**Kick-off: racing quadcopter for a rental fleet**

Our customer runs drone-racing evenings and hires out the craft. It wants its own FPV racing quadcopter with 5 inch propellers, flown by radio while the pilot watches live video in goggles. Beginners fly it into gates and turf all day, and staff repair it between heats. We expect to build 2,000 a year.

**Flight**
- 8 N of thrust a rotor at full throttle, standing still.
- 28 m/s on the straights, drawing 530 W from the pack there.
- Rotor speed capped at 26,000 rpm, so that all craft race alike.
- Heats last 90 s, flown hard.

**Given parts**
- The firm's packs: 4S, 14.8 V, 850 mAh, 100 g, XT30 plug. They are changed by hand, without tools.
- Its spares stock: circuit boards with M2 holes on a 25.5 mm square, and motors with four M2 threads on a 12 mm circle.
- Its video cameras: 14 mm wide, M2 threads in the sides. Pilots set them between 25 and 45 degrees up.
- Radio control at 2.4 GHz, digital video at 5.8 GHz.

**Size and mass**
- No more than 250 g without the pack.
- With propellers on and in any position, it fits a case compartment 310 mm square.

**Hard use**
- A steady push of 30 N up or down on any one motor leaves nothing bent.
- A damaged propeller or arm is changed at the trackside with hand tools and no soldering, an arm within 20 minutes.
- Outdoor use in dry weather, on dusty ground and grass.

**Cost**
- Works cost of at most 150 euros without the pack. Crash spares must be cheap, with few different ones to stock.

Processes and suppliers are open.

**Design reasoning**

## What a 90-second heat demands

At the mass limit the craft takes off at 0.35 kg, or 3.4 N. Four rotors at 8 N give 32 N, nine times that, so the frame is sized by thrust and crashes, not by weight. Three cases count:

- 8 N up at every motor, in flight.
- 30 N up or down at one motor, in a crash.
- 26,000 rpm, or 2,723 rad/s, at the rotors.

## Spacing the rotors and splitting the frame

Tips of 127 mm propellers touch at a motor diagonal of 127 × √2 = 180 mm. The case allows (310 − 127) × √2 = 259 mm. I take 210 mm: neighbouring tips clear by about 21 mm, and the arms stay short.

| Choice | Option | Result |
|---|---|---|
| Frame | One X-shaped plate | One bent arm scraps it all, and all four motors come off |
| | Four single arms | Cheapest spare, but each needs its own clamp and has no brace |
| | **Two identical braced pairs** | One spare fits front and rear; two motors come off |
| Plates | Carbon laminate | About 45 g a set, but dearer sheet, and breaks leave splinters in hirers' hands |
| | **Aluminium 7075-T6** | About 82 g a set; the 250 g limit has room for it |
| Pack | On top | Covers the plate that must come off to reach the boards |
| | **Underneath** | Changed without touching anything else, but the craft lands on it |

A lithium pack that is pierced or crushed can burn, so it sits in a tough TPU tray. The floor and walls are 2 mm thick, and the walls cover the lower 16 mm of the pack's sides; its leads leave above them. The strap runs under the tray between two runners, which keep a landing from driving the buckle into the pack. With the strap open, tray and pack come away together by hand.

The tray has room for 62 × 32 mm, as packs of this kind measure about 60 × 30 × 30 mm. The brief gives no size, so the firm's packs must be measured before the mould is cut. Drop tests must prove the tray before release.

## Arms that take a gate

Each arm is 7.07 mm wide and 3.5 mm thick, so its section modulus is 7.07 × 3.5² / 6 = 14.4 mm³. The narrow part starts 38 mm from the centre, a lever of 67 mm. Ignoring the brace:

- Thrust: 8 × 67 / 14.4 = 37 MPa.
- Crash push: 30 × 67 / 14.4 = 140 MPa.

7075-T6 yields near 470 MPa. A brace about 5.5 mm wide and 2 mm thick ties the two arms of a pair together.

A 2 mm mid plate joins the pairs. Its weakest section, through the middle window and two countersinks, is 18.1 mm wide, with a modulus of 12.1 mm³. If it carried the crash moment alone, it would see 30 × 74 / 12.1 = 183 MPa. Twist adds a shear of about 3 × 30 × 74 / (18.1 × 2²) = 92 MPa, which makes 243 MPa combined; the top plate, on four 20 mm standoffs, relieves both.

The frame screws have a short lever, 4.2 mm to the mid plate's edge. One screw taking everything would see 30 × (74 − 23) / 4.2 = 364 N. A countersunk M2 screw of grade 10.9 holds about 1,300 N.

## Rotors without gears

The propeller sits straight on an outrunner motor. A pitch of 76 mm at 433 turns a second gives 33 m/s, enough over the 28 m/s asked. The winding gives 2,400 rpm a volt, so 35,500 rpm unloaded at 14.8 V, which leaves voltage in hand at the cap. That makes 4.0 mN m an ampere.

| Duty (estimates, to be tested) | Needed at each rotor | Available |
|---|---|---|
| Climb, 9 s | 0.04 N m at 19,000 rpm | 0.04 N m at the bridge's lasting 10 A |
| Full throttle, 3 s | 0.072 N m at 25,500 rpm | 0.10 N m at its peak 25 A |
| Straight, at 32 m/s | 0.04 N m at 26,000 rpm | 0.04 N m |

Lift pulls the bell against a head on the shaft, then passes through a clip and shim to the lower bearing and its step in the base. The press fit need not carry it. At the clip groove the stress is 8 / 1.77 mm² = 4.5 MPa. Two shielded 2 × 5 × 2.5 mm bearings carry each shaft.

Magnets and stator are 0.23 mm apart, so the seats that centre them have their own tolerances. Paste inside the bell balances each rotor. What 26,000 rpm does to the blade roots, together with thrust, and to the flux ring that holds the magnets isn't worked out yet. Both stresses must be set against what PC and S235 bear before release.

## Pieces and how they are made

| Piece | Material | Process and what it asks |
|---|---|---|
| Arm pairs, mid and top plate | aluminium 7075-T6 | Milled from sheet; inside corners 0.8 mm radius or more |
| Standoffs | aluminium 6061-T6 | Turned, tapped from both ends |
| Motor base | aluminium 6061-T6 | Turned, feet milled; a bearing seat open at each end |
| Bell | aluminium 7075-T6 | Turned, then pierced on the mill |
| Flux ring | mild steel S235 | Turned from tube, nickel plated |
| Shaft | stainless steel 420 | Turned, hardened, ground |
| Laminations | electrical steel NO20, for which M270-35A stands in the program | Stamped; 160,000 a year pay for the die |
| Propellers | PC | Injection moulded; drafted hub and holes |
| Camera posts, lens guard, tail mount, battery tray | TPU | Injection moulded; at 2,000 a year small tools beat printing |
| Battery pads | rubber EPDM | Die-cut |
| Control board | FR4 | Etched and assembled |

Bearings, magnets, camera, transmitter, receiver, antennas, plug, capacitor, strap and fasteners are bought.

## Boards, leads and antennas in a 20 mm bay

The 25.5 mm pattern is turned 45 degrees, so two of its screws lie on the centre line and two at the sides. The control board sits on silicone grommets, with the transmitter above it on 3 mm spacers. The screws end 4 mm below the top plate.

Three leads run along each arm under shrink sleeve and tape. The battery leads pass under the rear left arm, where a cable tie takes their pull. A 470 µF capacitor sits at the plug.

The receiver stands between the rear standoffs, away from the transmitter's heat. The tail mount holds it and both antennas.

The plug is sold as a 30 A type. Some makers give that figure only for short bursts, so its warmth over a heat is to be tested. The firmware holds the pack to 65 A, and to a 10 s mean of 24 A. Lithium packs should keep a fifth of their charge, since deep draining can make them swell and later burn. A heat at the plug's 30 A would use 30 × 90 / 3,600 = 0.75 Ah of the pack's 0.85 Ah and leave only an eighth. At 24 A it uses 24 × 90 / 3,600 = 0.60 Ah, at the price of less full throttle in a heat. That spares the fifth in packs worn down to 0.60 / 0.8 = 0.75 Ah; weaker ones must be retired. If the plug runs too hot, the mean must drop lower still.

## A camera that turns between soft posts

Elastic posts stretch over the front standoffs and hold the camera by its side threads. Two screws clamp the tilt by friction. The camera meets the top plate at 11 degrees down, and the lens guard meets it at 61 degrees up.

## Building it, and changing an arm between heats

1. Build the motors. Press the nuts into the mid plate, fit its stack screws, then add arms, standoffs and motors.
2. Fit the control board and solder every lead while it lies open.
3. Fit the tail unit, transmitter, camera unit, video antenna and top plate.
4. Add pads, tray, strap and, last, propellers.

To change an arm pair, pull out the strap, which frees the tray, unwrap the tape, and undo eight motor screws and four frame screws. At the rear the cable tie is cut too. The pair drops away downward; the boards stay in place and nothing is unsoldered. A propeller has two screws.

## Check against the brief

| Target | Verdict |
|---|---|
| 8 N a rotor | To be tested |
| 28 m/s, 530 W | To be tested. 530 W is 36 A, above the plug's 30 A and the firmware's mean of 24 A, so it lasts only for a straight, about 6 s after a hover |
| 26,000 rpm cap | To be tested: the firmware holds it |
| 90 s heat | To be tested: at the mean of 24 A it takes 0.60 of 0.85 Ah; whether the craft still flies hard enough must be shown |
| Pack changed without tools | Met: strap and plug |
| Boards, motors, camera | Met: 25.5 mm square, 12 mm circle, 14 mm camera |
| Radio links | Met: 2.4 GHz receiver, 5.8 GHz transmitter |
| Camera at 25 to 45 degrees | Met: free from −11 to 61 |
| 250 g | To be weighed: the pack's tray of about 15 g and the other pieces, about 208 g, add up to 223 g. That is over the 190 g I first aimed at, and leaves 27 g for errors in the estimate |
| 310 mm square | Met: 275 mm swept |
| 30 N push | Met by calculation; real crashes to be tested |
| Trackside repair | No soldering: met. 20 minutes: to be tested |
| Dust and grass | To be tested: the motors are open and only the bearings are shielded |
| 150 euros | Not shown: pieces, assembly and crash spares must be costed before release. Aluminium plates, one arm spare for both ends and moulded mounts serve it |

Trade-offs I accept:

- The aluminium plates weigh about 37 g more than laminate would.
- A motor change does need soldering, with the top plate and transmitter off.
- There is no fuse or switch; the plug isolates.
- The boards rely on the propellers' wash, so long bench runs would overheat them. The firmware must therefore turn the transmitter down while the rotors stand, and a bench run must show that it is enough.
- Blades 1.2 mm thick at the tip cost some torque.

design.py (build123d, millimetres) builds the pieces and their assembly, and ends with product, the parts list, where each made piece names the folder of its shop programs. Its other words: bodies: what moves as one, the first standing still; joins: how the copies of a body hold; joints: a tree, each at 0 in the pose drawn; holds_by: the pair that keeps a setting, or hand, or load; stops: copies that meet at the end of a range; cables: drawn only; order: each copy with the way it comes from, and how far; show: about six seconds of the product at work; in_place: wound, tied or threaded where it sits; yearly: how many are made in a year; spec: the ratings, loads, sizes and flows of such a product; drives: what moves each axis; tools: tool points with their payload; balances: it walks, flies, swims or balances; tolerances: datums, sizes and fits that matter, by piece. Part 1 of 2:

FILE: design.py
"""FPV racing quadcopter, 5 inch, 4S. The nose points to -y, the craft's left side to +x."""
import functools
import math

from build123d import *


UP = (Align.CENTER, Align.CENTER, Align.MIN)

# Screws
M2, M2_PITCH, M2_CLEAR = 2, 0.4, 2.2
HEAD_D, HEAD_H, KEY_AF = 3.5, 1.3, 1.3
SHORT_SCREW, LONG_SCREW, CAMERA_SCREW, STACK_SCREW = 6, 8, 5, 16
SINK_D = 4.5  # ISO 10642 M2 head
PRESS_NUT_D, PRESS_NUT_H, PRESS_NUT_HOLE, PRESS_NUT_SHANK = 5.5, 1.5, 3.7, 1.5  # broaching nut KF2-M2, 4.2 from any edge
NUT_AF, NUT_H, NUT_COLLAR, THIN_NUT_H = 4, 1.6, 0.6, 1  # nylon-insert nut and thin nut M2

# Frame. Heights count from the arms' top face, which the slack strap holds at DECK above the floor.
DECK = 32
ARM_REACH = 105
MOTOR_XY = ARM_REACH / math.sqrt(2)
ARM_T, BRACE_T = 3.5, 2
ARM_EDGE = 5  # the arm's edges lie this far either side of the diagonal, along y
RAMP_R = 1
WAIST_X = 15
SEAM = 0.1  # each arm pair ends this far short of the middle
BRACE_EDGE = [(0, -37, 46), (62, -75.3, 0)]  # x, y, corner radius
PAD_EDGE = [(64.5, -79.3, 0.8), (70.7, -84.3, 0.8), (82.8, -93, 0.8), (84.8, -72, 1.2), (78.5, -67.3, 0.8), (65, -60, 0)]
PAD_ARCS = [9, 24, -30, 10, 28]  # hollow between the cusps, crowned at the guard
ARM_SLOT = [(13.4, -39.7, 5.5), (14, -29.6, 5.5), (24.6, -29.6, 6), (65.5, -70.5, 1.5)]
TIP_WINDOW = [(75.3, -82.7, 1.1), (81.4, -88, 1.1), (82.6, -76.3, 1.1)]
NOSE_WINDOW = [(-8.5, -27.5, 3), (-7.5, -35, 4), (0, -37, 12), (7.5, -35, 4), (8.5, -27.5, 3)]
BRACE_RELIEF = [(20, -31, 4), (26, -33, 4), (57, -63.5, 4), (64.3, -67.5, 4), (63.3, -88, 4)]
STRAP_WAY = 17
MOTOR_PCD, SHAFT_RELIEF = 12, 5  # 12 mm motor pattern, M2
POST_X, POST_Y = 12.75, 27
FRAME_X, FRAME_Y = 10.7, 19.1
STACK = 25.5  # whoop board pattern, M2, turned 45 degrees
STACK_R = STACK / math.sqrt(2)
MID_T, MID_WINDOW = 2, 16
MID_EDGE = [(WAIST_X, -23.3, 3), (WAIST_X, -8, 6), (23, 0, 3.5)]
STANDOFF_D, STANDOFF_H, STANDOFF_THREAD = 4, 20, 6
PAD_T, PAD_GAP, PAD_KEYHOLE = 2, 0.5, 3  # a pad on each arm pair
PAD_SHAPE = [(13, -PAD_GAP, 1), (13, -14, 2), (7.5, -17, 2), (7.5, -27, 2)]  # it leaves the frame screws free

# Top plate
TOP_T, TOP_RELIEF, TOP_BEVEL = 3, 1, 0.3
TOP_FRONT = [(2.4, -24.3, 1.5), (2.4, -28.2, 1), (7.9, -30.6, 2), (7.9, -35, 0.8)]
TOP_SHOULDER, TOP_FLANK, TOP_EAR = (16.8, 28.8, 3), (15.2, 9.5, 22), (22.3, 0, 1)
TOP_TAIL = [(3.6, 41, 2), (1.8, 41, 0.5)]
RIB_WAIST, RIB_BRIDGE, RIB_ROOT, RIB_TIP = 12.1, 4.2, 5.1, 8.5
RIB_END = 36
KEYHOLE_D, KEYHOLE_Y = 5, 35.7
TOP_WINDOW_R, VENT_R, VENT_W, VENT_L, WINDOW_CORNER = 10.7, 13.7, 2.6, 11.2, 0.8
SIDE_WINDOW = [(13.1, -5, 0.8), (14.9, -2.4, 3), (14.9, 2.4, 3), (13.1, 5, 0.8), (12.3, 0, 10)]
SPARE_PATTERN, SPARE_D = 20, 2
TOP_BORE_D, TOP_BORE_H, TOP_SINK_D = 4.4, 1, 4

# Motor 2004, twelve teeth and fourteen magnets
SHAFT_D, SHAFT_PRESS, SHAFT_PLAY, SHAFT_TAPER, END_PLAY = 2, 0.01, 0.01, 0.5, 0.15
SHAFT_HEAD_D, SHAFT_HEAD_H = 2.3, 0.5  # the head stops the press and takes the thrust
HEAD_SEAT_D, HEAD_SEAT_H = 2.4, 1  # above the head is room for the stub of the propeller's gate
PIN_D, PIN_H = 1.5, 4.5  # T-mount pin
BEARING_D, BEARING_W, BEARING_RACE = 5, 2.5, 3  # MR52
BEARING_SEAT = BEARING_D - 0.01  # a light press fit
SHIM_D, SHIM_T = 3, 0.3  # chosen from 0.2 to 0.5 for an end play of 0.1 to 0.2
CLIP_GROOVE, CLIP_D, CLIP_T, CLIP_PLAY, SHAFT_TAIL = 1.5, 4, 0.4, 0.05, 0.8  # DIN 6799 1.5
FOOT_W, FOOT_H, BASE_D, FOOT_ROOT_R = 4, 2.5, 16.4, 2.5
COLLAR_D, TUBE_D, TUBE_H, TUBE_BORE = 8, 7, 9.3, 4.2
TUBE_FLAT, LEAD_EXIT = 3.2, 225  # a flat clocks the stator, with its leads between two feet
LEAD_IN, SEAT_LEAD_IN = 0.2, 0.3
STATOR_D, STATOR_Z, TEETH = 20, 4.5, 12
LAMINATION_T, LAMINATIONS = 0.2, 20
YOKE_R, TOOTH_W, SHOE_R, SLOT_MOUTH, SLOT_R, GLUE_GAP = 4.7, 1.6, 9.2, 1.4, 0.2, 0.02
COIL_FROM, COIL_TO, COIL_BANDS, COIL_END, COIL_GAP = 5, 9, 5, 1.2, 0.05
COAT_T = 0.1
RING_D, RING_BORE, RING_Z, RING_H, RING_SEAM = 24.5, 22.9, 3.9, 5.5, 0.15
MAGNETS, MAGNET_T, MAGNET_H, MAGNET_W = 14, 1.2, 4.2, 4
COMB_H, COMB_GAP = 0.8, MAGNET_W + 0.06  # teeth on the bell's spigot space the magnets
SPIGOT_H, BELL_INSIDE_R, BELL_CEILING = 0.8, 10.6, 10.7
BELL_BOSS_D, BELL_BOSS_H = 2.8, 0.3  # bears on the upper bearing's inner ring
PASTE_T, PASTE_H, PASTE_ARC = 0.4, 1.2, 16  # place and amount differ from rotor to rotor
SHOULDER_R, SPOKE_RIM_Z, SPOKE_HUB_Z = 2.2, 11.8, 12.6
BELL_HUB_D, BELL_TOP = 9.2, 13.2
SPOKES, SPOKE_W, WINDOW_FROM, WINDOW_TO, WINDOW_SILL, BELL_CORNER = 5, 0.9, 5, 11.4, 10.2, 0.8
FORK_ROOT, FORK_TIP = (6.8, 1.6), (9.4, 1)  # centre and radius of each end of the window in a spoke
PROP_HOLES = [(0, 2.5), (0, -2.5), (3, 0), (-3, 0)]  # T-mount, M2, 5 and 6 apart
PROP_SINK_D = 2.3
RING_TOP = RING_Z + RING_H
BELL_FOOT = RING_TOP - SPIGOT_H
COMB_Z = BELL_FOOT - COMB_H
BELL_HUB_Z = TUBE_H + BELL_BOSS_H
SHAFT_HEAD_Z = BELL_TOP - HEAD_SEAT_H
CLIP_Z = -SHIM_T - END_PLAY - CLIP_T
SHAFT_END = CLIP_Z - CLIP_PLAY - SHAFT_TAIL
STATOR_H = LAMINATIONS * LAMINATION_T

# Propeller 5 x 3 inch, three blades
BLADES, HUB_H, HUB_FLAT, HUB_LOBE_R, HUB_LOBE_TURN, HUB_DRAFT = 3, 5, 5.6, 3.9, 10, 1
PIN_HOLE, HOLE_DRAFT = 1.55, 0.6
MARK_D, MARK_DEPTH, MARK_R = 1.6, 0.2, 4.8
BLADE_CAMBER, BLADE_NOSE = 0.04, 1.5  # the camber as a share of the chord; the round nose's length in thicknesses
BLADE_LAND, BLADE_TAIL, NOSE_LAND = 0.4, 0.25, 0.3
# radius, leading and trailing edge from the blade's axis, their heights, thickness; the root flares into the hub
BLADE = [(2.4, 3.8, 3.2, 3.8, 1.1, 3.2), (5.7, 4.3, 4, 4.2, 0.8, 2.6), (9, 4.8, 4.9, 4.5, 0.6, 2), (15, 5.4, 6.4, 5.3, 0.6, 1.6), (21, 5.7, 7.1, 5.9, 0.6, 1.5),
         (27, 5.9, 6.7, 6.1, 1, 1.45), (33, 5.8, 5.6, 6.1, 1.9, 1.4), (39, 5.6, 4.5, 6, 2.9, 1.35), (45, 5.1, 3.8, 5.8, 3.4, 1.3),
         (51, 4.5, 3.2, 5.6, 3.8, 1.2), (57, 3.6, 2.8, 5.3, 3.9, 1.2), (63.4, 2.3, 2.3, 4.9, 4, 1.2)]
# name, direction of the arm, direction of the first blade, turn seen from above (1: anticlockwise), holes in use
ROTORS = [("rear right rotor", 135, 155, -1, PROP_HOLES[:2]), ("front right rotor", 225, 152, 1, PROP_HOLES[:2]),
          ("front left rotor", 315, 272, -1, PROP_HOLES[2:]), ("rear left rotor", 45, 250, 1, PROP_HOLES[:2])]

# Camera and its mounts
PIVOT_Y, PIVOT_Z, TILT, TILT_RANGE = -32, 11.7, 40, (-11, 61)  # flown at 25 to 45
CAMERA_W, CAMERA_BACK, CAMERA_FRONT, CAMERA_THREAD = 14, 6.5, 2.5, 3  # nano camera, M2 side threads
CAMERA_COVER, CAMERA_SEAM = 2, 0.3
LENS_D, LENS_FRONT, GLASS_D, GLASS_RISE = 11, 12.8, 8.4, 0.8
BEZEL_D, BEZEL_STEP = 9.6, 0.3
GUARD_D, GUARD_ROOT_D, GUARD_FRONT, GUARD_MOUTH, GUARD_FLANGE = 15, 15.6, 14, 12.6, 1.8
GUARD_STEP_D, GUARD_RIB_W, GUARD_RIB_H = 11.6, 2.8, 9.6
GUARD_STRETCH = 0.4
SLEEVE_D = 6.6
SLEEVE_BORE = STANDOFF_D - 0.2  # the elastic sleeves stretch over their standoffs
CHEEK_X, CHEEK_T, CHEEK_NOSE, CHEEK_FLAT, CHEEK_FOOT = 8.3, 3, -35.8, 5, -30.4
BOSS_D, SCREW_SEAT_X, SCREW_BORE_D = 4.6, 9.5, 4

# Tail mount and antennas
TEE_Y, TEE_Z = 59.5, 0
TEE_HUB_D, TEE_HUB_L, TEE_NECK_D, TEE_NECK_L, TEE_STEM_L = 6, 15, 3.6, 20, 10
TEE_STEM = [(0, 8.2, 5.6), (3.5, 8.2, 5.2), (6.5, 5.2, 4.4), (TEE_STEM_L, 3.6, 3.4)]  # distance from the hub, width, height; it is wedged between the hooks
TEE_ROD_D, TEE_SPAN, TEE_CAP_D, TEE_CAP_L = 1.4, 52, 3.6, 6.4
HOOK_X, HOOK_W, HOOK_R, HOOK_MOUTH, HOOK_LIP_Z = 5.6, 3.2, 5.8, 4.8, 6.8
HOOK_SEAT_D, HOOK_WEB_R = TEE_HUB_D - 0.3, 4.9
STRUT = [(28.5, 12.2, 1, 9.5), (38, 9.2, 2.6, 8.6), (48, 6.8, 2.6, 7), (52, 6.1, 1.4, 6.4), (55.5, HOOK_X, -2, 6)]  # y, x, underside, top
BRIDGE_Z, BRIDGE_Y, BRIDGE_W = 12.5, 33, 4.4
WHIP_Y, WHIP_Z, WHIP_LEAN = 36.3, 20.4, 46
WHIP_STEM_D, WHIP_BELOW, WHIP_ABOVE = 1.8, 8.5, 4.2  # RG178
WHIP_SEAT_D, WHIP_SLIT, WHIP_FLARE = WHIP_STEM_D - 0.3, 1, 15  # the stem is pressed in sideways, so that its plug passes no hole
WHIP_NECK_D, WHIP_NECK_L, WHIP_CAP_D, WHIP_CAP_L = 4, 3, 8, 13
WHIP_BASE_D, WHIP_SEAM = 6.4, 0.3
UFL_D, UFL_H, UFL_WALL, UFL_BARREL = 2, 1.2, 0.3, 3.5  # U.FL socket and plug

# Electronics
BOARD_W, BOARD_T, BOARD_CORNER, BOARD_HOLE = 36, 1.6, 22, 3
BOARD_TAB_X, BOARD_TAB_Y = 26, 6.6
GROMMET_D, GROMMET_FLANGE, SPACER_H = 4.5, 1.5, 3  # the grommets as their tapped spacers squeeze them
GROMMET_Z = MID_T + THIN_NUT_H
BOARD_Z = GROMMET_Z + GROMMET_FLANGE
SPACER_Z = BOARD_Z + BOARD_T + GROMMET_FLANGE
VTX_W, VTX_T, VTX_CORNER, VTX_Z = 33, 1, 20.7, SPACER_Z + SPACER_H
SHIELD_W, SHIELD_CORNER, SHIELD_H = 22, 12, 2
RX_L, RX_T, RX_H = 18, 3.4, 11  # the receiver stands between the rear standoffs, away from the transmitter's heat
RX_SLOT, JAMB_X, JAMB_T = RX_T - 0.2, 7.5, 1.2  # the tail mount grips its ends
MIPI_SOCKET, MIPI_X, MIPI_Y, UFL_AT = (9, 2.4, 1.2), -4.2, 14, (-8.5, 11)
# Solder points on the control board, in its own axes
PHASE_U, PHASE_V, PHASE_PITCH = 16.4, 4.1, 3.9
BATTERY_PADS = {"+": (18.7, -13.9), "-": (13.9, -18.7)}
PHASE_HOLE, BATTERY_HOLE = 1.15, 2.15
SIGNAL_U, SIGNAL_V, SIGNAL_PITCH = 16.4, -3, 1.6  # four pads each for transmitter and receiver
RECEIVER_EDGE, VIDEO_EDGE = 90, 270

# Leads, wraps and strap
PHASE_WIRE, POWER_WIRE, SIGNAL_WIRE, COAX, MIPI_T = 1.4, 3, 0.7, 1.1, 0.8
WIRE_PITCH = 1.5
WRAP_AT, WRAP_L, WRAP_T = 40, 15, 0.4
SHRINK_AT, SHRINK_L, SHRINK_W, SHRINK_H, SHRINK_T = 82, 12, 6.6, 3.2, 0.6
TIE_AT, TIE_W, TIE_T, TIE_HEAD, TIE_TAIL = 36.5, 2.5, 0.9, (4.4, 3.4, 3.4), 3
TIE_ROOT = 5.5  # the arm is wider at its root
CAP_AT, CAP_D, CAP_L, CAP_LEAD_D = (53.5, 37, -10), 10, 16, 0.6
CAP_LID_D, CAP_VENT = 7.6, 0.2
PLUG_W, PLUG_H, PLUG_L, PLUG_PITCH, PLUG_WALL = 5.2, 10.2, 9.6, 5, 0.6  # XT30 male
PLUG_PIN_D, PLUG_CUP_D, PLUG_CUP_L, PLUG_FLOOR = 2, 3, 3, 3.4
PLUG_X, PLUG_Y = CAP_L + 5.5, (PLUG_CUP_D + CAP_LEAD_D) / 2
CLEAR_T = 0.3
STRAP_W, STRAP_T = 15, 1.2
STRAP_LOOP = [(-29, 0, 11), (-39.5, -18, 12), (-32, -DECK, 9), (21, -DECK, 9), (27.5, -20, 12), (25, 0, 7)]  # x, z, corner radius
BUCKLE_X, BUCKLE_L, BUCKLE_BAR, STRAP_LAP = 9, 8, 2, 30
TRAY_W, TRAY_L, TRAY_H, TRAY_T, TRAY_CORNER, TRAY_DRAFT = 32, 62, 18, 2, 3, 1  # room for a pack of about 60 x 30 x 30
RUNNER_L, RUNNER_GAP, RUNNER_H = 6, 20, 0.2 + BUCKLE_BAR + STRAP_T  # either side of the buckle, and as low as the strap


def rounded(corners):
    """A face from (x, y, radius) corners."""
    with BuildSketch(mode=Mode.PRIVATE) as sketch:
        with BuildLine():
            Polyline([c[:2] for c in corners], close=True)
        make_face()
        for x, y, r in corners:
            if r:
                fillet(sketch.vertices().sort_by_distance((x, y, 0))[0], r)
    return sketch.sketch


def both_sides(half):
    """Corners of the +x side, followed by their mirror images."""
    return half + [(-x, y, r) for x, y, r in reversed(half) if x]


def diamond(width, corner):
    """A square board whose corners are cut off at that distance from its middle."""
    with BuildSketch(mode=Mode.PRIVATE) as sketch:
        Rectangle(width, width)
        Rectangle(2 * corner, 2 * corner, rotation=45, mode=Mode.INTERSECT)
        fillet(sketch.vertices(), 1)
    return sketch.sketch


POSTS = [(sx * POST_X, sy * POST_Y) for sy in (-1, 1) for sx in (-1, 1)]
FRAME_BOLTS = [(sx * FRAME_X, sy * FRAME_Y) for sy in (-1, 1) for sx in (-1, 1)]
STACK_BOLTS = [(STACK_R, 0), (0, STACK_R), (-STACK_R, 0), (0, -STACK_R)]
FEET = [(MOTOR_PCD / 2, 0), (0, MOTOR_PCD / 2), (-MOTOR_PCD / 2, 0), (0, -MOTOR_PCD / 2)]
ARM_MOTORS = [(sx * MOTOR_XY, -MOTOR_XY) for sx in (-1, 1)]
ARM_HOLES = [(x + dx, y + dy) for x, y in ARM_MOTORS for dx, dy in FEET] + STACK_BOLTS[3:]  # the last lets a key reach a stack screw
ARM_SINKS = POSTS[:2] + FRAME_BOLTS[:2]


# ---------------------------------------------------------------- frame

def arm_outline():
    with BuildSketch(mode=Mode.PRIVATE) as sketch:
        with BuildLine():
            Polyline(BRACE_EDGE[0][:2], BRACE_EDGE[1][:2], PAD_EDGE[0][:2])
            for start, end, r in zip(PAD_EDGE, PAD_EDGE[1:], PAD_ARCS):
                RadiusArc(start[:2], end[:2], r)
            Polyline(PAD_EDGE[-1][:2], (WAIST_X, ARM_EDGE - WAIST_X), (WAIST_X, -SEAM), (0, -SEAM))
            mirror(about=Plane.YZ)
        make_face()
        for x, y, r in both_sides([BRACE_EDGE[0], (*BRACE_EDGE[1][:2], 6), *PAD_EDGE, (WAIST_X, ARM_EDGE - WAIST_X, 8)]):
            if r:
                fillet(sketch.vertices().sort_by_distance((x, y, 0))[0], r)
    return sketch.sketch


def arm_windows():
    sides = [rounded([(side * x, y, r) for x, y, r in window][::side]) for side in (1, -1) for window in (ARM_SLOT, TIP_WINDOW)]
    return sides + [rounded(NOSE_WINDOW)]


def brace_relief():
    return rounded(both_sides(BRACE_RELIEF))


def make_arm_pair():
    step = ARM_T - BRACE_T
    with BuildPart() as relief:
        extrude(Plane.XY.offset(-step) * brace_relief(), 2 * step, dir=(0, 0, 1))
        fillet(relief.edges().group_by(Axis.Z)[0], RAMP_R)
    with BuildPart() as part:
        extrude(arm_outline(), ARM_T, dir=(0, 0, -1))
        add(relief.part, mode=Mode.SUBTRACT)
        for window in arm_windows():
            extrude(window, ARM_T, dir=(0, 0, -1), mode=Mode.SUBTRACT)
        Box(4 * WAIST_X, STRAP_WAY, 2 * step, mode=Mode.SUBTRACT)  # way for the strap
        with Locations(*ARM_HOLES):
            Hole(M2_CLEAR / 2)
        with Locations(*[Location((x, y, -ARM_T), (180, 0, 0)) for x, y in ARM_SINKS]):  # no head stands out toward the battery
            CounterSinkHole(M2_CLEAR / 2, SINK_D / 2, counter_sink_angle=90)
        with Locations(*ARM_MOTORS):
            Hole(SHAFT_RELIEF / 2)
    return part.part


def mid_outline():
    return rounded(both_sides(MID_EDGE + [(x, -y, r) for x, y, r in MID_EDGE[-2::-1]]))


def make_mid_plate():
    with BuildPart() as part:
        extrude(mid_outline(), MID_T, dir=(0, 0, 1))
        Hole(MID_WINDOW / 2)
        with Locations(*FRAME_BOLTS):
            Hole(PRESS_NUT_HOLE / 2)
        with Locations(*[Location((x, y, 0), (180, 0, 0)) for x, y in STACK_BOLTS]):
            CounterSinkHole(M2_CLEAR / 2, SINK_D / 2, counter_sink_angle=90)
    return part.part


def top_outline():
    flip = lambda c: (c[0], -c[1], c[2])
    neck = (TOP_TAIL[-1][0], KEYHOLE_Y, 0)
    with BuildSketch(mode=Mode.PRIVATE) as sketch:
        add(rounded(both_sides([*TOP_FRONT, flip(TOP_SHOULDER), flip(TOP_FLANK), TOP_EAR, TOP_FLANK, TOP_SHOULDER, *TOP_TAIL, neck])))
        with Locations((0, KEYHOLE_Y)):
            Circle(KEYHOLE_D / 2, mode=Mode.SUBTRACT)
    return sketch.sketch


def top_reliefs():
    """The four fields that are milled down round the raised H: front, rear, left, right."""
    run = 1.3  # each field runs out past the plate's edge
    tip = (RIB_ROOT + run * (RIB_TIP - RIB_ROOT), RIB_BRIDGE + run * (RIB_END - RIB_BRIDGE))
    ends = [rounded(both_sides([(RIB_ROOT, way * RIB_BRIDGE, RIB_ROOT), (tip[0], way * tip[1], 0)])[::way]) for way in (-1, 1)]
    x, y = RIB_WAIST + run * (TOP_SHOULDER[0] - RIB_WAIST), run * POST_Y
    far = TOP_EAR[0] + 4
    sides = [rounded([(way * RIB_WAIST, 0, 10), (way * x, -y, 0), (way * far, -y, 0), (way * far, y, 0), (way * x, y, 0)][::way]) for way in (1, -1)]
    return ends + sides


def top_windows():
    windows = [rounded([(side * x, y, r) for x, y, r in SIDE_WINDOW][::side]) for side in (1, -1)]
    for way in (1, -1):
        with BuildSketch(mode=Mode.PRIVATE) as lens:
            Circle(TOP_WINDOW_R)
            with Locations((0, way * (RIB_BRIDGE + RIB_ROOT + 0.4))):
                Circle(RIB_ROOT + 0.2, mode=Mode.INTERSECT)
            fillet([v for v in lens.vertices() if abs(math.hypot(v.X, v.Y) - TOP_WINDOW_R) < 1e-3], WINDOW_CORNER)
        windows.append(lens.sketch)
    with BuildSketch(mode=Mode.PRIVATE) as vent:
        Circle(VENT_R + VENT_W / 2)
        Circle(VENT_R - VENT_W / 2, mode=Mode.SUBTRACT)
        Rectangle(VENT_L, 2 * VENT_R, align=(Align.CENTER, Align.MIN), mode=Mode.INTERSECT)
        fillet(vent.vertices(), WINDOW_CORNER)
    return windows + [vent.sketch]


def make_top_plate():
    with BuildPart() as part:
        extrude(top_outline(), TOP_T, dir=(0, 0, 1))
        for field in top_reliefs():
            extrude(Plane.XY.offset(TOP_T) * field, TOP_RELIEF, dir=(0, 0, -1), mode=Mode.SUBTRACT)
        for window in top_windows():
            extrude(window, TOP_T, dir=(0, 0, 1), mode=Mode.SUBTRACT)
        chamfer(part.faces().sort_by(Axis.Z)[-1].edges(), TOP_BEVEL)
        with Locations((0, 0, TOP_T)):
            with Locations(*POSTS):
                CounterBoreHole(M2_CLEAR / 2, TOP_BORE_D / 2, TOP_BORE_H)
            with GridLocations(SPARE_PATTERN, SPARE_PATTERN, 2, 2):
                Hole(SPARE_D / 2)
        with Locations(*[(x, y, TOP_T - TOP_RELIEF) for x, y in STACK_BOLTS]):
            CounterSinkHole(M2_CLEAR / 2, TOP_SINK_D / 2, counter_sink_angle=90)
    return part.part


def make_standoff():
    with BuildPart() as part:
        Cylinder(STANDOFF_D / 2, STANDOFF_H, align=UP)
        chamfer(part.edges().filter_by(GeomType.CIRCLE), LEAD_IN)
        Hole((M2 - M2_PITCH) / 2)
        with Locations((0, 0, 0), (0, 0, STANDOFF_H - STANDOFF_THREAD)):
            Cylinder(M2 / 2, STANDOFF_THREAD, align=UP, mode=Mode.SUBTRACT)
    return part.part


def make_battery_pad():
    with BuildPart() as part:
        extrude(rounded(both_sides(PAD_SHAPE)), PAD_T, dir=(0, 0, -1))
        with Locations(STACK_BOLTS[3]):
            Hole(PAD_KEYHOLE / 2)
    return part.part


# ---------------------------------------------------------------- motor

def turned(profile):
    """A body of revolution about z from (radius, height, corner radius) corners."""
    with BuildPart(mode=Mode.PRIVATE) as part:
        revolve((Plane.XZ * rounded([(*c, 0)[:3] for c in profile])).faces(), Axis.Z)
    return part.part


def base_outline():
    with BuildSketch(mode=Mode.PRIVATE) as sketch:
        for turn in (0, 90):
            SlotOverall(BASE_D, FOOT_W, rotation=turn)
        fillet([v for v in sketch.vertices() if math.hypot(v.X, v.Y) < FOOT_W], 2 * FOOT_ROOT_R - 1)
    return sketch.sketch


def make_motor_base():
    seat, bore = BEARING_SEAT / 2, TUBE_BORE / 2
    with BuildPart() as part:
        extrude(base_outline(), FOOT_H)
        add(turned([(0, 0), (COLLAR_D / 2, 0), (COLLAR_D / 2, STATOR_Z), (TUBE_D / 2, STATOR_Z), (TUBE_D / 2, TUBE_H - SEAT_LEAD_IN),
                    (TUBE_D / 2 - SEAT_LEAD_IN, TUBE_H), (0, TUBE_H)]))
        with Locations(Rot(0, 0, LEAD_EXIT) * Pos(TUBE_FLAT, 0, STATOR_Z)):
            Box(TUBE_D, TUBE_D, TUBE_H, align=(Align.MIN, Align.CENTER, Align.MIN), mode=Mode.SUBTRACT)
        # two bearing seats with a step between them
        add(turned([(0, 0), (seat + LEAD_IN, 0), (seat, LEAD_IN), (seat, BEARING_W), (bore, BEARING_W), (bore, TUBE_H - BEARING_W),
                    (seat, TUBE_H - BEARING_W), (seat, TUBE_H - LEAD_IN), (seat + LEAD_IN, TUBE_H), (0, TUBE_H)]), mode=Mode.SUBTRACT)
        with Locations(*FEET):
            Hole(M2 / 2)
    return part.part


def lamination_outline():
    half = math.pi / TEETH
    along = lambda r: Vector(r, TOOTH_W / 2).rotate(Axis.Z, -math.degrees(half))  # a point on the tooth's flank, seen from the slot
    flank = [(STATOR_D, -SLOT_MOUTH / 2), (SHOE_R + 0.1, -SLOT_MOUTH / 2), tuple(along(SHOE_R))[:2], tuple(along(YOKE_R))[:2]]
    with BuildSketch(mode=Mode.PRIVATE) as sketch:
        Circle(STATOR_D / 2)
        with PolarLocations(0, TEETH, start_angle=math.degrees(half)):
            Polygon(*[(x, -y) for x, y in flank], *flank[::-1], align=None, mode=Mode.SUBTRACT)
        fillet(sketch.vertices(), SLOT_R)
    return sketch.sketch


def lamination_bore():
    with BuildSketch(mode=Mode.PRIVATE) as sketch:
        Circle(TUBE_D / 2 + GLUE_GAP)
        with Locations(Rot(0, 0, LEAD_EXIT) * Pos(TUBE_FLAT + GLUE_GAP, 0)):
            Rectangle(TUBE_D, TUBE_D, align=(Align.MIN, Align.CENTER), mode=Mode.SUBTRACT)
        fillet(sketch.vertices().sort_by_distance(Vector(TUBE_D, 0).rotate(Axis.Z, LEAD_EXIT))[:2], SLOT_R)
    return sketch.sketch


def make_lamination():
    with BuildPart() as part:
        extrude(lamination_outline(), LAMINATION_T)
        extrude(lamination_bore(), LAMINATION_T, dir=(0, 0, 1), mode=Mode.SUBTRACT)
    return part.part


def make_stator_coat():
    """Epoxy on the teeth, which keeps the wire off their edges. Bore and pole faces stay bare."""
    with BuildPart() as part:
        with BuildSketch(Plane.XY.offset(-COAT_T)):
            with PolarLocations(0, TEETH):
                with Locations((COIL_FROM - COAT_T, 0)):
                    Rectangle(COIL_TO - COIL_FROM + COAT_T, TOOTH_W + 2 * COAT_T, align=(Align.MIN, Align.CENTER))
            Circle(COIL_FROM - COAT_T / 2)
            Circle(COLLAR_D / 2 + COAT_T, mode=Mode.SUBTRACT)
        extrude(amount=STATOR_H + 2 * COAT_T)
        extrude(lamination_outline(), STATOR_H, dir=(0, 0, 1), mode=Mode.SUBTRACT)
    return part.part


def make_winding():
    band = (COIL_TO - COIL_FROM) / COIL_BANDS
    with BuildPart() as coil:
        for k in range(COIL_BANDS):  # the layers pile up toward the wide end of the slot
            start = COIL_FROM + k * band
            width = 2 * ((start + band / 4) * math.tan(math.pi / TEETH) - 2 * COIL_GAP)
            height = STATOR_H + 2 * COIL_END * (0.7 + 0.3 * k / (COIL_BANDS - 1))
            with BuildPart() as turn:
                with BuildSketch(Plane.YZ.offset(start)):
                    RectangleRounded(width, height, width / 2 - TOOTH_W / 3)
                extrude(amount=band)
                chamfer(turn.edges().group_by(Axis.X)[0] + turn.edges().group_by(Axis.X)[-1], band / 4)
        with BuildSketch(Plane.YZ):
            Rectangle(TOOTH_W + 2 * COAT_T, STATOR_H + 2 * COAT_T)
        extrude(amount=STATOR_D, mode=Mode.SUBTRACT)
    with BuildPart() as part:
        with Locations((0, 0, STATOR_H / 2)):
            with PolarLocations(0, TEETH):
                add(coil.part)
        with BuildSketch(Plane.XY.offset(-COIL_END)):  # crossovers from coil to coil
            Circle(COIL_FROM + 1.7 * band)
            Circle(COIL_FROM + 1.3 * band, mode=Mode.SUBTRACT)
        extrude(amount=COIL_END / 2)
    return part.part


def bell_windows():
    """The window in a spoke, and all the large ones between the spokes."""
    (root, root_r), (tip, tip_r) = FORK_ROOT, FORK_TIP
    lean = (root_r - tip_r) / (tip - root)
    flank = lambda x, r: (x + r * lean, r * math.sqrt(1 - lean ** 2))
    with BuildSketch(mode=Mode.PRIVATE) as fork:
        with BuildLine():
            ThreePointArc(flank(root, root_r), (root - root_r, 0), Vector(flank(root, root_r)) - Vector(0, 2 * flank(root, root_r)[1]))
            ThreePointArc(flank(tip, tip_r), (tip + tip_r, 0), Vector(flank(tip, tip_r)) - Vector(0, 2 * flank(tip, tip_r)[1]))
            for side in (1, -1):
                Line(*[(x, side * y) for x, y in (flank(root, root_r), flank(tip, tip_r))])
        make_face()
    edge = lambda x: (root_r + SPOKE_W - lean * (x - root)) / math.sqrt(1 - lean ** 2)
    with BuildSketch(mode=Mode.PRIVATE) as large:
        Circle(WINDOW_TO)
        Circle(WINDOW_FROM, mode=Mode.SUBTRACT)
        with PolarLocations(0, SPOKES):
            Polygon((0, -edge(0)), (RING_D / 2, -edge(RING_D / 2)), (RING_D / 2, edge(RING_D / 2)), (0, edge(0)), align=None, mode=Mode.SUBTRACT)
        fillet(large.vertices(), BELL_CORNER)
    return fork.sketch, large.sketch


def make_bell():
    spigot, rim, hub, bore = RING_BORE / 2 - GLUE_GAP, RING_D / 2, BELL_HUB_D / 2, SHAFT_D / 2
    fork, large = bell_windows()
    with BuildPart() as part:
        add(turned([(bore, TUBE_H), (BELL_BOSS_D / 2, TUBE_H), (BELL_BOSS_D / 2, BELL_HUB_Z), (hub, BELL_HUB_Z), (hub, BELL_CEILING),
                    (BELL_INSIDE_R, BELL_CEILING), (BELL_INSIDE_R, COMB_Z), (spigot, COMB_Z), (spigot, RING_TOP), (rim, RING_TOP),
                    (rim, SPOKE_RIM_Z, SHOULDER_R), (hub, SPOKE_HUB_Z), (hub, BELL_TOP - LEAD_IN), (hub - LEAD_IN, BELL_TOP),
                    (HEAD_SEAT_D / 2, BELL_TOP), (HEAD_SEAT_D / 2, SHAFT_HEAD_Z), (bore, SHAFT_HEAD_Z)]))
        with BuildSketch(Plane.XY.offset(WINDOW_SILL)):
            add(large)
            with PolarLocations(0, SPOKES):
                add(fork)
        extrude(amount=BELL_TOP, mode=Mode.SUBTRACT)
        with BuildSketch(Plane.XY.offset(COMB_Z)):  # a seat for each magnet
            with PolarLocations(BELL_INSIDE_R, MAGNETS):
                Rectangle(2 * MAGNET_T, COMB_GAP)
        extrude(amount=COMB_H, mode=Mode.SUBTRACT)
        with Locations(*[(x, y, BELL_TOP) for x, y in PROP_HOLES]):
            CounterSinkHole(M2 / 2, PROP_SINK_D / 2, counter_sink_angle=90)
    return part.part


def make_flux_ring():
    with BuildPart() as part:
        Cylinder(RING_D / 2, RING_H, align=UP)
        chamfer(part.edges().filter_by(GeomType.CIRCLE), RING_SEAM)
        Hole(RING_BORE / 2)
        chamfer(part.edges().filter_by(GeomType.CIRCLE).sort_by(SortBy.RADIUS)[:2], SEAT_LEAD_IN)
    return part.part


def make_magnet():
    with BuildPart() as part:
        with BuildSketch():
            Circle(RING_BORE / 2 - GLUE_GAP)
            Circle(RING_BORE / 2 - GLUE_GAP - MAGNET_T, mode=Mode.SUBTRACT)
            Rectangle(RING_D, MAGNET_W, align=(Align.MIN, Align.CENTER), mode=Mode.INTERSECT)
        extrude(amount=MAGNET_H)
    return part.part


def make_balancing_paste():
    with BuildPart() as part:
        with BuildSketch(Plane.XZ):
            with Locations((BELL_INSIDE_R, (BELL_FOOT + WINDOW_SILL) / 2)):
                Rectangle(PASTE_T, PASTE_H, align=(Align.MAX, Align.CENTER))
        revolve(revolution_arc=PASTE_ARC)
    return part.part


def shaft_seat():
    """Radius and height from the journal up the lead-in and the press seat to the head."""
    journal, seat, head = (SHAFT_D - SHAFT_PLAY) / 2, (SHAFT_D + SHAFT_PRESS) / 2, SHAFT_HEAD_D / 2
    return [(journal, TUBE_H), (seat, TUBE_H + SHAFT_TAPER), (seat, SHAFT_HEAD_Z), (head, SHAFT_HEAD_Z), (head, SHAFT_HEAD_Z + SHAFT_HEAD_H)]


def make_shaft():
    journal, groove, pin, top = (SHAFT_D - SHAFT_PLAY) / 2, CLIP_GROOVE / 2, PIN_D / 2, BELL_TOP + PIN_H
    with BuildPart() as part:
        add(turned([(0, SHAFT_END), (journal - LEAD_IN, SHAFT_END), (journal, SHAFT_END + LEAD_IN), (journal, CLIP_Z - CLIP_PLAY),
                    (groove, CLIP_Z - CLIP_PLAY), (groove, CLIP_Z + CLIP_T), (journal, CLIP_Z + CLIP_T), *shaft_seat(),
                    (pin, SHAFT_HEAD_Z + SHAFT_HEAD_H), (pin, top - LEAD_IN), (pin - LEAD_IN, top), (0, top)]))
    return part.part


def make_tube(bore, outside, height):
    with BuildPart() as part:
        Cylinder(outside / 2, height, align=UP)
        Hole(bore / 2)
    return part.part


def make_shaft_clip():
    with BuildPart() as part:
        with BuildSketch():
            Circle(CLIP_D / 2)
            Circle(CLIP_GROOVE / 2, mode=Mode.SUBTRACT)
            Rectangle(CLIP_D, 0.85 * CLIP_GROOVE, align=(Align.MIN, Align.CENTER), mode=Mode.SUBTRACT)
        extrude(amount=CLIP_T)
    return part.part


# ---------------------------------------------------------------- propeller

def blade_line(row, hand, side):
    """Points from trailing to leading edge on a section's back (side 1), its face (-1) or midway between them (0)."""
    r, lead, trail, lead_z, trail_z, thick = row
    chord, points = lead + trail, []
    for k in range(9):
        t = (1 - math.cos(math.pi * k / 8)) / 2
        tail = BLADE_LAND + (thick - BLADE_LAND) * min(1.5 * t, 1) ** BLADE_TAIL  # thickest a third of the chord behind the nose
        nose = math.sqrt(1 - max(1 - (1 - t) * chord / (BLADE_NOSE * thick), 0) ** 2)
        z = trail_z + (lead_z - trail_z) * t + 4 * BLADE_CAMBER * chord * t * (1 - t)
        points.append(Vector(r, hand * (chord * t - trail), z + side * max(tail * nose, NOSE_LAND) / 2))
    return points


def blade_section(row, hand):
    back, face = blade_line(row, hand, 1), blade_line(row, hand, -1)
    return Face(Wire([Edge.make_spline(back), Edge.make_line(back[-1], face[-1]), Edge.make_spline(face[::-1]), Edge.make_line(face[0], back[0])]))


def hub_outline(hand, grow=0):
    with BuildSketch(mode=Mode.PRIVATE) as sketch:
        RegularPolygon(HUB_FLAT + grow, BLADES, major_radius=False, rotation=hand * HUB_LOBE_TURN)
        fillet(sketch.vertices(), HUB_LOBE_R + grow)
    return sketch.sketch


@functools.cache
def propeller_body(hand):
    with BuildPart(mode=Mode.PRIVATE) as blade:
        loft([blade_section(row, hand) for row in BLADE])
    with BuildPart(mode=Mode.PRIVATE) as part:
        loft([hub_outline(hand), Pos(0, 0, HUB_H) * hub_outline(hand, -HUB_H * math.tan(math.radians(HUB_DRAFT)))])
        with PolarLocations(0, BLADES):
            add(blade.part)
    return part.part


def make_propeller(hand):
    with BuildPart() as part:
        add(propeller_body(hand))
        with BuildSketch():
            Circle(PIN_HOLE / 2)
            with Locations(*PROP_HOLES):
                Circle(M2_CLEAR / 2)
        extrude(amount=HUB_H + 1, taper=-HOLE_DRAFT, mode=Mode.SUBTRACT)
        with Locations((0, 0, HUB_H)):
            with PolarLocations(MARK_R, BLADES, start_angle=hand * 2 * HUB_LOBE_TURN):
                Cylinder(MARK_D / 2, 2 * MARK_DEPTH, mode=Mode.SUBTRACT)
    return part.part


def make_propeller_ccw():
    return make_propeller(1)


def make_propeller_cw():
    return make_propeller(-1)


# ---------------------------------------------------------------- camera, z along the line of sight

def make_camera():
    with BuildPart() as part:
        with BuildSketch(Plane.XY.offset(-CAMERA_BACK)):
            RectangleRounded(CAMERA_W, CAMERA_W, 1.2)
        extrude(amount=CAMERA_BACK + CAMERA_FRONT)
        with BuildSketch(Plane.XY.offset(CAMERA_COVER - CAMERA_BACK)):  # seam of the back cover
            Rectangle(CAMERA_W + 1, CAMERA_W + 1)
            RectangleRounded(CAMERA_W - 2 * CAMERA_SEAM, CAMERA_W - 2 * CAMERA_SEAM, 1.2 - CAMERA_SEAM, mode=Mode.SUBTRACT)
        extrude(amount=CAMERA_SEAM, mode=Mode.SUBTRACT)
        Cylinder(LENS_D / 2, LENS_FRONT, align=UP)
        chamfer(part.edges().sort_by(Axis.Z)[-1], 0.4)
        with Locations((0, 0, LENS_FRONT)):
            CounterBoreHole(GLASS_D / 2, BEZEL_D / 2, BEZEL_STEP, GLASS_RISE)
        with Locations(*[Location((side * CAMERA_W / 2, 0, 0), (0, side * 90, 0)) for side in (1, -1)]):
            Hole(M2 / 2, CAMERA_THREAD + 0.5)
    return part.part


def make_camera_lens():
    with BuildPart() as part:
        with BuildSketch(Plane.XZ):
            with BuildLine():
                Polyline((0, 1.5 * GLASS_RISE), (0, 0), (GLASS_D / 2, 0), (GLASS_D / 2, GLASS_RISE / 2))
                TangentArc((0, 1.5 * GLASS_RISE), (GLASS_D / 2, GLASS_RISE / 2), tangent=(1, 0))
            make_face()
        revolve()
    return part.part


def make_lens_guard():
    length = GUARD_FRONT - CAMERA_FRONT
    with BuildPart() as part:
        Cone(GUARD_ROOT_D / 2, GUARD_D / 2, length, align=UP)
        chamfer(part.edges().sort_by(Axis.Z)[-1], 0.4)
        with BuildSketch():  # chin that lies on the camera's face
            with Locations((0, -GUARD_ROOT_D / 4)):
                RectangleRounded(GUARD_ROOT_D + 0.2, GUARD_ROOT_D / 2 + 0.4, 2.5)
        extrude(amount=GUARD_FLANGE)
        with BuildSketch(Plane.YZ):  # rib that runs in the top plate's notch
            Polygon((0, 0), (GUARD_RIB_H, 0), (GUARD_RIB_H - 1.2, length - 0.6), (0, length - 0.6), align=None)
        extrude(amount=GUARD_RIB_W / 2, both=True)
        with Locations((0, 0, length)):
            CounterBoreHole((LENS_D - GUARD_STRETCH) / 2, GUARD_STEP_D / 2, GUARD_FRONT - LENS_FRONT)
            Hole(GUARD_MOUTH / 2, (GUARD_FRONT - LENS_FRONT) / 2)
    return part.part


def make_camera_post(side):
    """A sleeve on a front standoff, with a cheek that reaches forward to the camera's pivot."""
    r = SLEEVE_D / 2
    cheek, nose, pivot = CHEEK_X - POST_X, CHEEK_NOSE + POST_Y, PIVOT_Y + POST_Y
    across = lambda x: Plane((side * x, pivot, PIVOT_Z), z_dir=(side, 0, 0))
    with BuildPart() as part:
        plan = [(cheek, 0, 0), (cheek, nose, 1), (cheek + CHEEK_T, nose, 1), (0.85 * r, -0.5 * r, 0), (0, 0.9 * r, 0)]
        extrude(rounded([(side * x, y, c) for x, y, c in plan]), STANDOFF_H, dir=(0, 0, 1))
        with BuildSketch(Plane.YZ):
            foot = CHEEK_FOOT + POST_Y
            Polygon((r, 0), (r, STANDOFF_H), (foot, STANDOFF_H), (nose + 0.2, PIVOT_Z + CHEEK_FLAT / 2), (nose + 0.2, PIVOT_Z - CHEEK_FLAT / 2),
                    (foot, PIVOT_Z - 2 * CHEEK_FLAT + 1), (foot, 0), align=None)
        extrude(amount=SLEEVE_D, both=True, mode=Mode.INTERSECT)
        Cylinder(r, STANDOFF_H, align=UP)
        with BuildSketch(across(cheek)):
            Circle(BOSS_D / 2)
        extrude(amount=CAMERA_W / 2 - CHEEK_X)
        Hole(SLEEVE_BORE / 2)
        with Locations(across(POST_X / 2)):
            CounterBoreHole(M2_CLEAR / 2, SCREW_BORE_D / 2, 1.5 * POST_X - SCREW_SEAT_X)
    return part.part


def make_left_camera_post():
    return make_camera_post(1)


def make_right_camera_post():
    return make_camera_post(-1)


# ---------------------------------------------------------------- tail

WHIP = Location((0, WHIP_Y, WHIP_Z), (-WHIP_LEAN, 0, 0))

def make_tail_mount():
    inner, outer, front = BRIDGE_Y - BRIDGE_W / 2, BRIDGE_Y + BRIDGE_W / 2, POST_Y - RX_SLOT / 2 - JAMB_T
    bridge = both_sides([(4, outer, 3), (POST_X, POST_Y + 2.5, 0), (POST_X, front, 0), (JAMB_X, front, 0), (JAMB_X, POST_Y + RX_SLOT / 2, 0), (3, inner, 3)])
    with BuildPart() as part:
        extrude(rounded(bridge), STANDOFF_H, dir=(0, 0, 1))
        with Locations((0, POST_Y)):
            Box(2 * JAMB_X, 2 * POST_Y, BRIDGE_Z, align=UP, mode=Mode.SUBTRACT)
            Box(RX_L, RX_SLOT, RX_H, align=UP, mode=Mode.SUBTRACT)
        with Locations(*POSTS[2:]):
            Cylinder(SLEEVE_D / 2, STANDOFF_H, align=UP)
        for side in (1, -1):
            for y, x, low, high in STRUT:
                with BuildSketch(Plane.XZ.offset(-y)):
                    with Locations((side * x, (low + high) / 2)):
                        RectangleRounded(HOOK_W - 0.2, high - low, 0.6)
            loft(ruled=True)
            with BuildSketch(Plane.YZ.offset(side * HOOK_X)):  # hook that the T antenna snaps into
                with Locations((TEE_Y, TEE_Z)):
                    Circle(HOOK_R)
                    with GridLocations(HOOK_MOUTH + HOOK_W, 0, 2, 1):
                        RectangleRounded(HOOK_W, HOOK_LIP_Z, 1.4, align=(Align.CENTER, Align.MIN))
                    Rectangle(HOOK_MOUTH, HOOK_LIP_Z, align=(Align.CENTER, Align.MIN), mode=Mode.SUBTRACT)
            extrude(amount=HOOK_W / 2, both=True)
        with BuildSketch(Plane.YZ):  # web that joins the hooks behind the antenna
            with Locations((TEE_Y, TEE_Z)):
                Circle(HOOK_WEB_R)
                Rectangle(HOOK_R, HOOK_R, align=(Align.MIN, Align.MAX), mode=Mode.INTERSECT)
            with Locations((TEE_Y + HOOK_MOUTH / 2, TEE_Z)):
                Rectangle(HOOK_WEB_R - HOOK_MOUTH / 2, HOOK_LIP_Z / 2, align=(Align.MIN, Align.MIN))
                RectangleRounded(HOOK_WEB_R - HOOK_MOUTH / 2, HOOK_LIP_Z - 0.4, 1.2, align=(Align.MIN, Align.MIN))
        extrude(amount=HOOK_X, both=True)
        with Locations(Location((0, TEE_Y, TEE_Z), (0, 90, 0))):
            Cylinder(HOOK_SEAT_D / 2, TEE_NECK_L, mode=Mode.SUBTRACT)
        with Locations(*POSTS[2:]):
            Hole(SLEEVE_BORE / 2)
        with BuildSketch(Plane(WHIP)):  # seat for the video antenna's stem, with a flared slit that the top plate closes
            slit = [(WHIP_SLIT / 2, 0, 0), (WHIP_SLIT / 2, -WHIP_SEAT_D, 0),
                    (WHIP_SLIT / 2 + BRIDGE_W * math.tan(math.radians(WHIP_FLARE)), -WHIP_SEAT_D - BRIDGE_W, 0)]
            add(rounded(both_sides(slit)[::-1]))
            Circle(WHIP_SEAT_D / 2)
        extrude(amount=-WHIP_BELOW - 1, mode=Mode.SUBTRACT)
    return part.part


def make_tee_antenna():
    cap = TEE_SPAN / 2 - TEE_CAP_L
    half = [(0, 0), (TEE_HUB_D / 2, 0), (TEE_HUB_D / 2, TEE_HUB_L / 2), (TEE_NECK_D / 2, TEE_NECK_L / 2), (TEE_ROD_D / 2, TEE_NECK_L / 2),
            (TEE_ROD_D / 2, cap), (TEE_CAP_D / 2, cap, 0.3), (TEE_CAP_D / 2, TEE_SPAN / 2, 1.6), (0, TEE_SPAN / 2)]
    with BuildPart() as part:
        with Locations(Rot(0, 90, 0), Rot(0, -90, 0)):
            add(turned(half))
        for distance, width, height in TEE_STEM:
            with BuildSketch(Plane.XZ.offset(distance)):
                RectangleRounded(width, height, 1.2)
        loft(ruled=True)
    return part.part


def make_video_antenna():
    top = WHIP_NECK_L + WHIP_CAP_L
    with BuildPart() as part:
        add(turned([(0, 0), (WHIP_NECK_D / 2, 0, 0.4), (WHIP_NECK_D / 2, WHIP_NECK_L), (WHIP_CAP_D / 2, WHIP_NECK_L, 0.3), (WHIP_CAP_D / 2, top, 0.8), (0, top)]))
        with BuildSketch(Plane.XY.offset(WHIP_NECK_L)):  # seam between cap and base
            Circle(WHIP_BASE_D / 2 + WHIP_SEAM)
            Circle(WHIP_BASE_D / 2, mode=Mode.SUBTRACT)
        extrude(amount=WHIP_SEAM, mode=Mode.SUBTRACT)
    return part.part


def make_antenna_stem():
    with BuildPart() as part:
        Cylinder(WHIP_STEM_D / 2, WHIP_BELOW + WHIP_ABOVE, align=UP)
    return part.part


def make_antenna_plug():
    with BuildPart() as part:
        Cylinder(UFL_D / 2 + UFL_WALL, 2 * UFL_H, align=UP)
        with BuildSketch(Plane.XZ):
            with Locations((0, UFL_H)):
                Circle(WHIP_STEM_D / 2 + 0.1)
        extrude(amount=-UFL_BARREL)
        Cylinder(UFL_D / 2, UFL_H, align=UP, mode=Mode.SUBTRACT)
    return part.part


# ---------------------------------------------------------------- electronics, in the stack's own axes

def board_outline():
    with BuildSketch(mode=Mode.PRIVATE) as sketch:
        add(diamond(BOARD_W, BOARD_CORNER))
        with Locations(Rot(0, 0, -45) * Pos(BOARD_TAB_X, 0)):  # tab for the battery lead
            RectangleRounded(2 * BOARD_TAB_Y, 2 * BOARD_TAB_Y, 2.5, align=(Align.MAX, Align.CENTER))
        fillet([v for v in sketch.vertices() if abs(max(v.X, -v.Y) - BOARD_W / 2) < 1e-3 and 0 < min(v.X, -v.Y) < STACK / 2], 1)
    return sketch.sketch


def make_control_board():
    with BuildPart() as part:
        extrude(board_outline(), BOARD_T)
        with GridLocations(STACK, STACK, 2, 2):
            Hole(BOARD_HOLE / 2)
        with PolarLocations(0, len(ROTORS)):
            with Locations(*[(PHASE_U, PHASE_V + k * PHASE_PITCH) for k in (-1, 0, 1)]):
                Hole(PHASE_HOLE / 2)
        with Locations(*BATTERY_PADS.values()):
            Hole(BATTERY_HOLE / 2)
    return part.part


def make_grommet():
    top, bore, neck, rim = 2 * GROMMET_FLANGE + BOARD_T, M2 / 2, BOARD_HOLE / 2, GROMMET_D / 2
    with BuildPart() as part:
        add(turned([(bore, 0), (rim, 0, 0.4), (rim, GROMMET_FLANGE), (neck, GROMMET_FLANGE), (neck, top - GROMMET_FLANGE),
                    (rim, top - GROMMET_FLANGE), (rim, top, 0.4), (bore, top)]))
    return part.part


def make_transmitter():
    with BuildPart() as part:
        extrude(diamond(VTX_W, VTX_CORNER), VTX_T)
        with GridLocations(STACK, STACK, 2, 2):
            Hole(M2_CLEAR / 2)
        with Locations(Rot(0, 0, -45) * Pos(0, 0, VTX_T)):  # sockets for the camera and the antenna
            with Locations((0, MIPI_Y)):
                Box(*MIPI_SOCKET, align=UP)
            with Locations(UFL_AT):
                Cylinder(UFL_D / 2, UFL_H, align=UP)
    return part.part


def make_transmitter_shield():
    with BuildPart() as part:
        extrude(diamond(SHIELD_W, SHIELD_CORNER), SHIELD_H)
        chamfer(part.edges().group_by(Axis.Z)[-1], 0.3)
    return part.part


def make_receiver():
    with BuildPart() as part:
        Box(RX_L, RX_T, RX_H, align=UP)
        fillet(part.edges().filter_by(Axis.X), 1.2)
    return part.part


# ---------------------------------------------------------------- battery lead, x along the capacitor

def make_capacitor():
    r = CAP_D / 2
    with BuildPart() as part:
        with Locations(Rot(0, 90, 0)):
            add(turned([(0, 0), (r, 0, 0.6), (r, CAP_L - 3.4), (r - 0.5, CAP_L - 2.6, 0.6), (r, CAP_L - 1.8), (r, CAP_L, 0.6), (0, CAP_L)]))
        with BuildSketch(Plane.YZ):  # the sleeve's rim stands round the bare lid
            Circle(CAP_LID_D / 2)
        extrude(amount=CAP_VENT, mode=Mode.SUBTRACT)
        with BuildSketch(Plane.YZ):  # scored vent
            for turn in (0, 90):
                Rectangle(CAP_LID_D - 1, 2 * CAP_VENT, rotation=turn)
        extrude(amount=2 * CAP_VENT, mode=Mode.SUBTRACT)
        with BuildSketch(Plane.YZ.offset(CAP_L)):
            with GridLocations(0, PLUG_PITCH, 1, 2):
                Circle(CAP_LEAD_D / 2)
        extrude(amount=PLUG_X - CAP_L - 0.5)
    return part.part


def plug_section(inset):
    """XT30: square on the plus side, cut corners on the minus side."""
    y, z, cut = PLUG_W / 2 - inset, PLUG_H / 2 - inset, 1.4 - 0.6 * inset
    return rounded(both_sides([(y - cut, -z, 0.2), (y, cut - z, 0.2), (y, z, 0.3)]))


def make_plug():
    with BuildPart() as part:
        extrude(Plane.YZ * plug_section(0), PLUG_L, dir=(1, 0, 0))
        extrude(Plane.YZ.offset(PLUG_FLOOR) * plug_section(PLUG_WALL), PLUG_L, dir=(1, 0, 0), mode=Mode.SUBTRACT)
        with BuildSketch(Plane.YZ):
            with GridLocations(0, PLUG_PITCH, 1, 2):
                Circle(PLUG_PIN_D / 2)
        extrude(amount=PLUG_FLOOR, mode=Mode.SUBTRACT)
    return part.part


def make_plug_contact():
    with BuildPart() as part:
        with Locations(Rot(0, 90, 0)):
            add(turned([(0, -PLUG_CUP_L), (PLUG_CUP_D / 2, -PLUG_CUP_L), (PLUG_CUP_D / 2, 0), (PLUG_PIN_D / 2, 0),
                        (PLUG_PIN_D / 2, PLUG_L - 1, 0.6), (0, PLUG_L - 1)]))
    return part.part


# x, middle in y, width, height, corner radius of the room inside the clear sleeve
CLEAR_ROOM = [(-7.5, 4.5, 3.8, 6.8, 1.7), (-4.5, 4.7, 5, 7.2, 2), (-0.3, 1.8, CAP_D + 3.6, CAP_D, 4.9), (CAP_L, 1.8, CAP_D + 3.6, CAP_D, 4.9),
              (PLUG_X - 0.3, PLUG_Y, PLUG_W, PLUG_H, 0.3), (PLUG_X + 3.5, PLUG_Y, PLUG_W, PLUG_H, 0.3)]


def make_clear_sleeve():
    with BuildPart() as part:
        for wall, mode in ((CLEAR_T, Mode.ADD), (0, Mode.SUBTRACT)):
            for x, y, width, height, corner in CLEAR_ROOM:
                with BuildSketch(Plane.YZ.offset(x)):
                    with Locations((y, 0)):
                        RectangleRounded(width + 2 * wall, height + 2 * wall, corner + wall)
            loft(ruled=True, mode=mode)
    return part.part


# ---------------------------------------------------------------- wraps, x along the arm

def band(corners, thickness, length):
    """A closed band round the section with these (y, z, radius) corners."""
    with BuildPart(mode=Mode.PRIVATE) as part:
        with BuildSketch(Plane.YZ):
            add(offset(rounded(corners), thickness, mode=Mode.PRIVATE))
            add(rounded(corners), mode=Mode.SUBTRACT)
        extrude(amount=length)
    return part.part


BUNDLE = [(ARM_EDGE / math.sqrt(2), -ARM_T, 0), (ARM_EDGE / math.sqrt(2), 0, 0), (WIRE_PITCH + PHASE_WIRE / 2, PHASE_WIRE + 0.2, 0.7)]
POWER_SIDE, POWER_Z = -0.4, -ARM_T - WRAP_T - POWER_WIRE / 2  # the middle of the battery leads under their arm


def make_tape_wrap():
    with BuildPart() as part:
        add(band(both_sides(BUNDLE), WRAP_T, WRAP_L))
    return part.part


def make_lead_sleeve():
    with BuildPart() as part:
        with BuildSketch(Plane.YZ):
            with Locations((0, SHRINK_H / 2)):
                RectangleRounded(SHRINK_W, SHRINK_H, 1.4)
                RectangleRounded(SHRINK_W - 2 * SHRINK_T, SHRINK_H - 2 * SHRINK_T, 0.8, mode=Mode.SUBTRACT)
        extrude(amount=SHRINK_L)
    return part.part


def make_cable_tie():
    edge, low, top = -BUNDLE[0][0], POWER_Z - POWER_WIRE / 2 - 0.2, 2.2
    loop = [(TIE_ROOT, -ARM_T, 0), (TIE_ROOT, 0, 0), (BUNDLE[2][0], top, 0.7), (-BUNDLE[2][0], top, 0.7), (edge, 0, 0), (edge, low, 1),
            (POWER_SIDE + POWER_WIRE, low, 1)]
    with BuildPart() as part:
        add(band(loop, TIE_T, TIE_W))
        with Locations((TIE_W / 2, edge - TIE_T, low)):
            Box(*TIE_HEAD, align=(Align.CENTER, Align.CENTER, Align.MAX))
            Box(TIE_W, TIE_T, TIE_HEAD[2] + TIE_TAIL, align=(Align.CENTER, Align.CENTER, Align.MAX))
    return part.part


def make_battery_tray():
    """The pack sits in it, and the strap runs under it between two runners."""
    with BuildPart() as part:
        for wall, floor, mode in ((TRAY_T, 0, Mode.ADD), (0, TRAY_T, Mode.SUBTRACT)):
            for z in (floor, TRAY_H):
                grow = 2 * (wall + z * math.tan(math.radians(TRAY_DRAFT)))
                with BuildSketch(Plane.XY.offset(z)):
                    RectangleRounded(TRAY_W + grow, TRAY_L + grow, TRAY_CORNER + wall)
            loft(ruled=True, mode=mode)
        with GridLocations(0, RUNNER_GAP + RUNNER_L, 1, 2):
            Box(TRAY_W, RUNNER_L, RUNNER_H, align=(Align.CENTER, Align.CENTER, Align.MAX))
        chamfer(part.edges().group_by(Axis.Z)[0], 0.8)
    return part.part


def make_strap():
    loop = rounded([(x, z or BRACE_T + STRAP_T - ARM_T, r) for x, z, r in STRAP_LOOP])  # its top lies on the floor of its way
    with BuildPart() as part:
        with BuildSketch(Plane.XZ):
            add(loop)
            add(offset(loop, -STRAP_T, mode=Mode.PRIVATE), mode=Mode.SUBTRACT)
            with Locations((BUCKLE_X, STRAP_T - DECK)):  # the end that is doubled back
                Rectangle(STRAP_LAP, STRAP_T, align=(Align.MAX, Align.MIN))
        extrude(amount=STRAP_W / 2, both=True)
        with BuildSketch(Plane.XY.offset(0.2 - DECK)):
            with Locations((BUCKLE_X, 0)):
                RectangleRounded(BUCKLE_L, STRAP_W + 2 * BUCKLE_BAR, BUCKLE_BAR)
                Rectangle(BUCKLE_L - 2 * BUCKLE_BAR, STRAP_W - 0.2, mode=Mode.SUBTRACT)
        extrude(amount=BUCKLE_BAR + STRAP_T)
    return part.part


# ---------------------------------------------------------------- fasteners

def make_button_screw(length):
    with BuildPart() as part:
        with BuildSketch(Plane.XZ):
            with BuildLine():
                Polyline((0.9, HEAD_H), (0, HEAD_H), (0, -length), (M2 / 2 - 0.24, -length), (M2 / 2, 0.24 - length), (M2 / 2, 0), (HEAD_D / 2, 0), (HEAD_D / 2, 0.3))
                RadiusArc((0.9, HEAD_H), (HEAD_D / 2, 0.3), 1.6)
            make_face()
        revolve()
        with BuildSketch(Plane.XY.offset(HEAD_H)):
            RegularPolygon(KEY_AF / 2, 6, major_radius=False)
        extrude(amount=-0.9, mode=Mode.SUBTRACT)
    return part.part


def make_sunk_screw(length):
    head = (SINK_D - 0.02 - M2) / 2
    with BuildPart() as part:
        add(turned([(0, 0), (M2 / 2 + head, 0), (M2 / 2, -head), (M2 / 2, 0.2 - length), (M2 / 2 - 0.2, -length), (0, -length)]))
        with BuildSketch():
            RegularPolygon(KEY_AF / 2, 6, major_radius=False)
        extrude(amount=-0.8, mode=Mode.SUBTRACT)
    return part.part


def make_hexagon(height):
    flat = NUT_AF / 2
    with BuildPart() as part:
        with BuildSketch():
            RegularPolygon(flat, 6, major_radius=False)
        extrude(amount=height)
        add(turned([(M2 / 2, 0), (flat, 0), (flat + 0.4, 0.3), (flat + 0.4, height - 0.3), (flat, height), (M2 / 2, height)]), mode=Mode.INTERSECT)
    return part.part
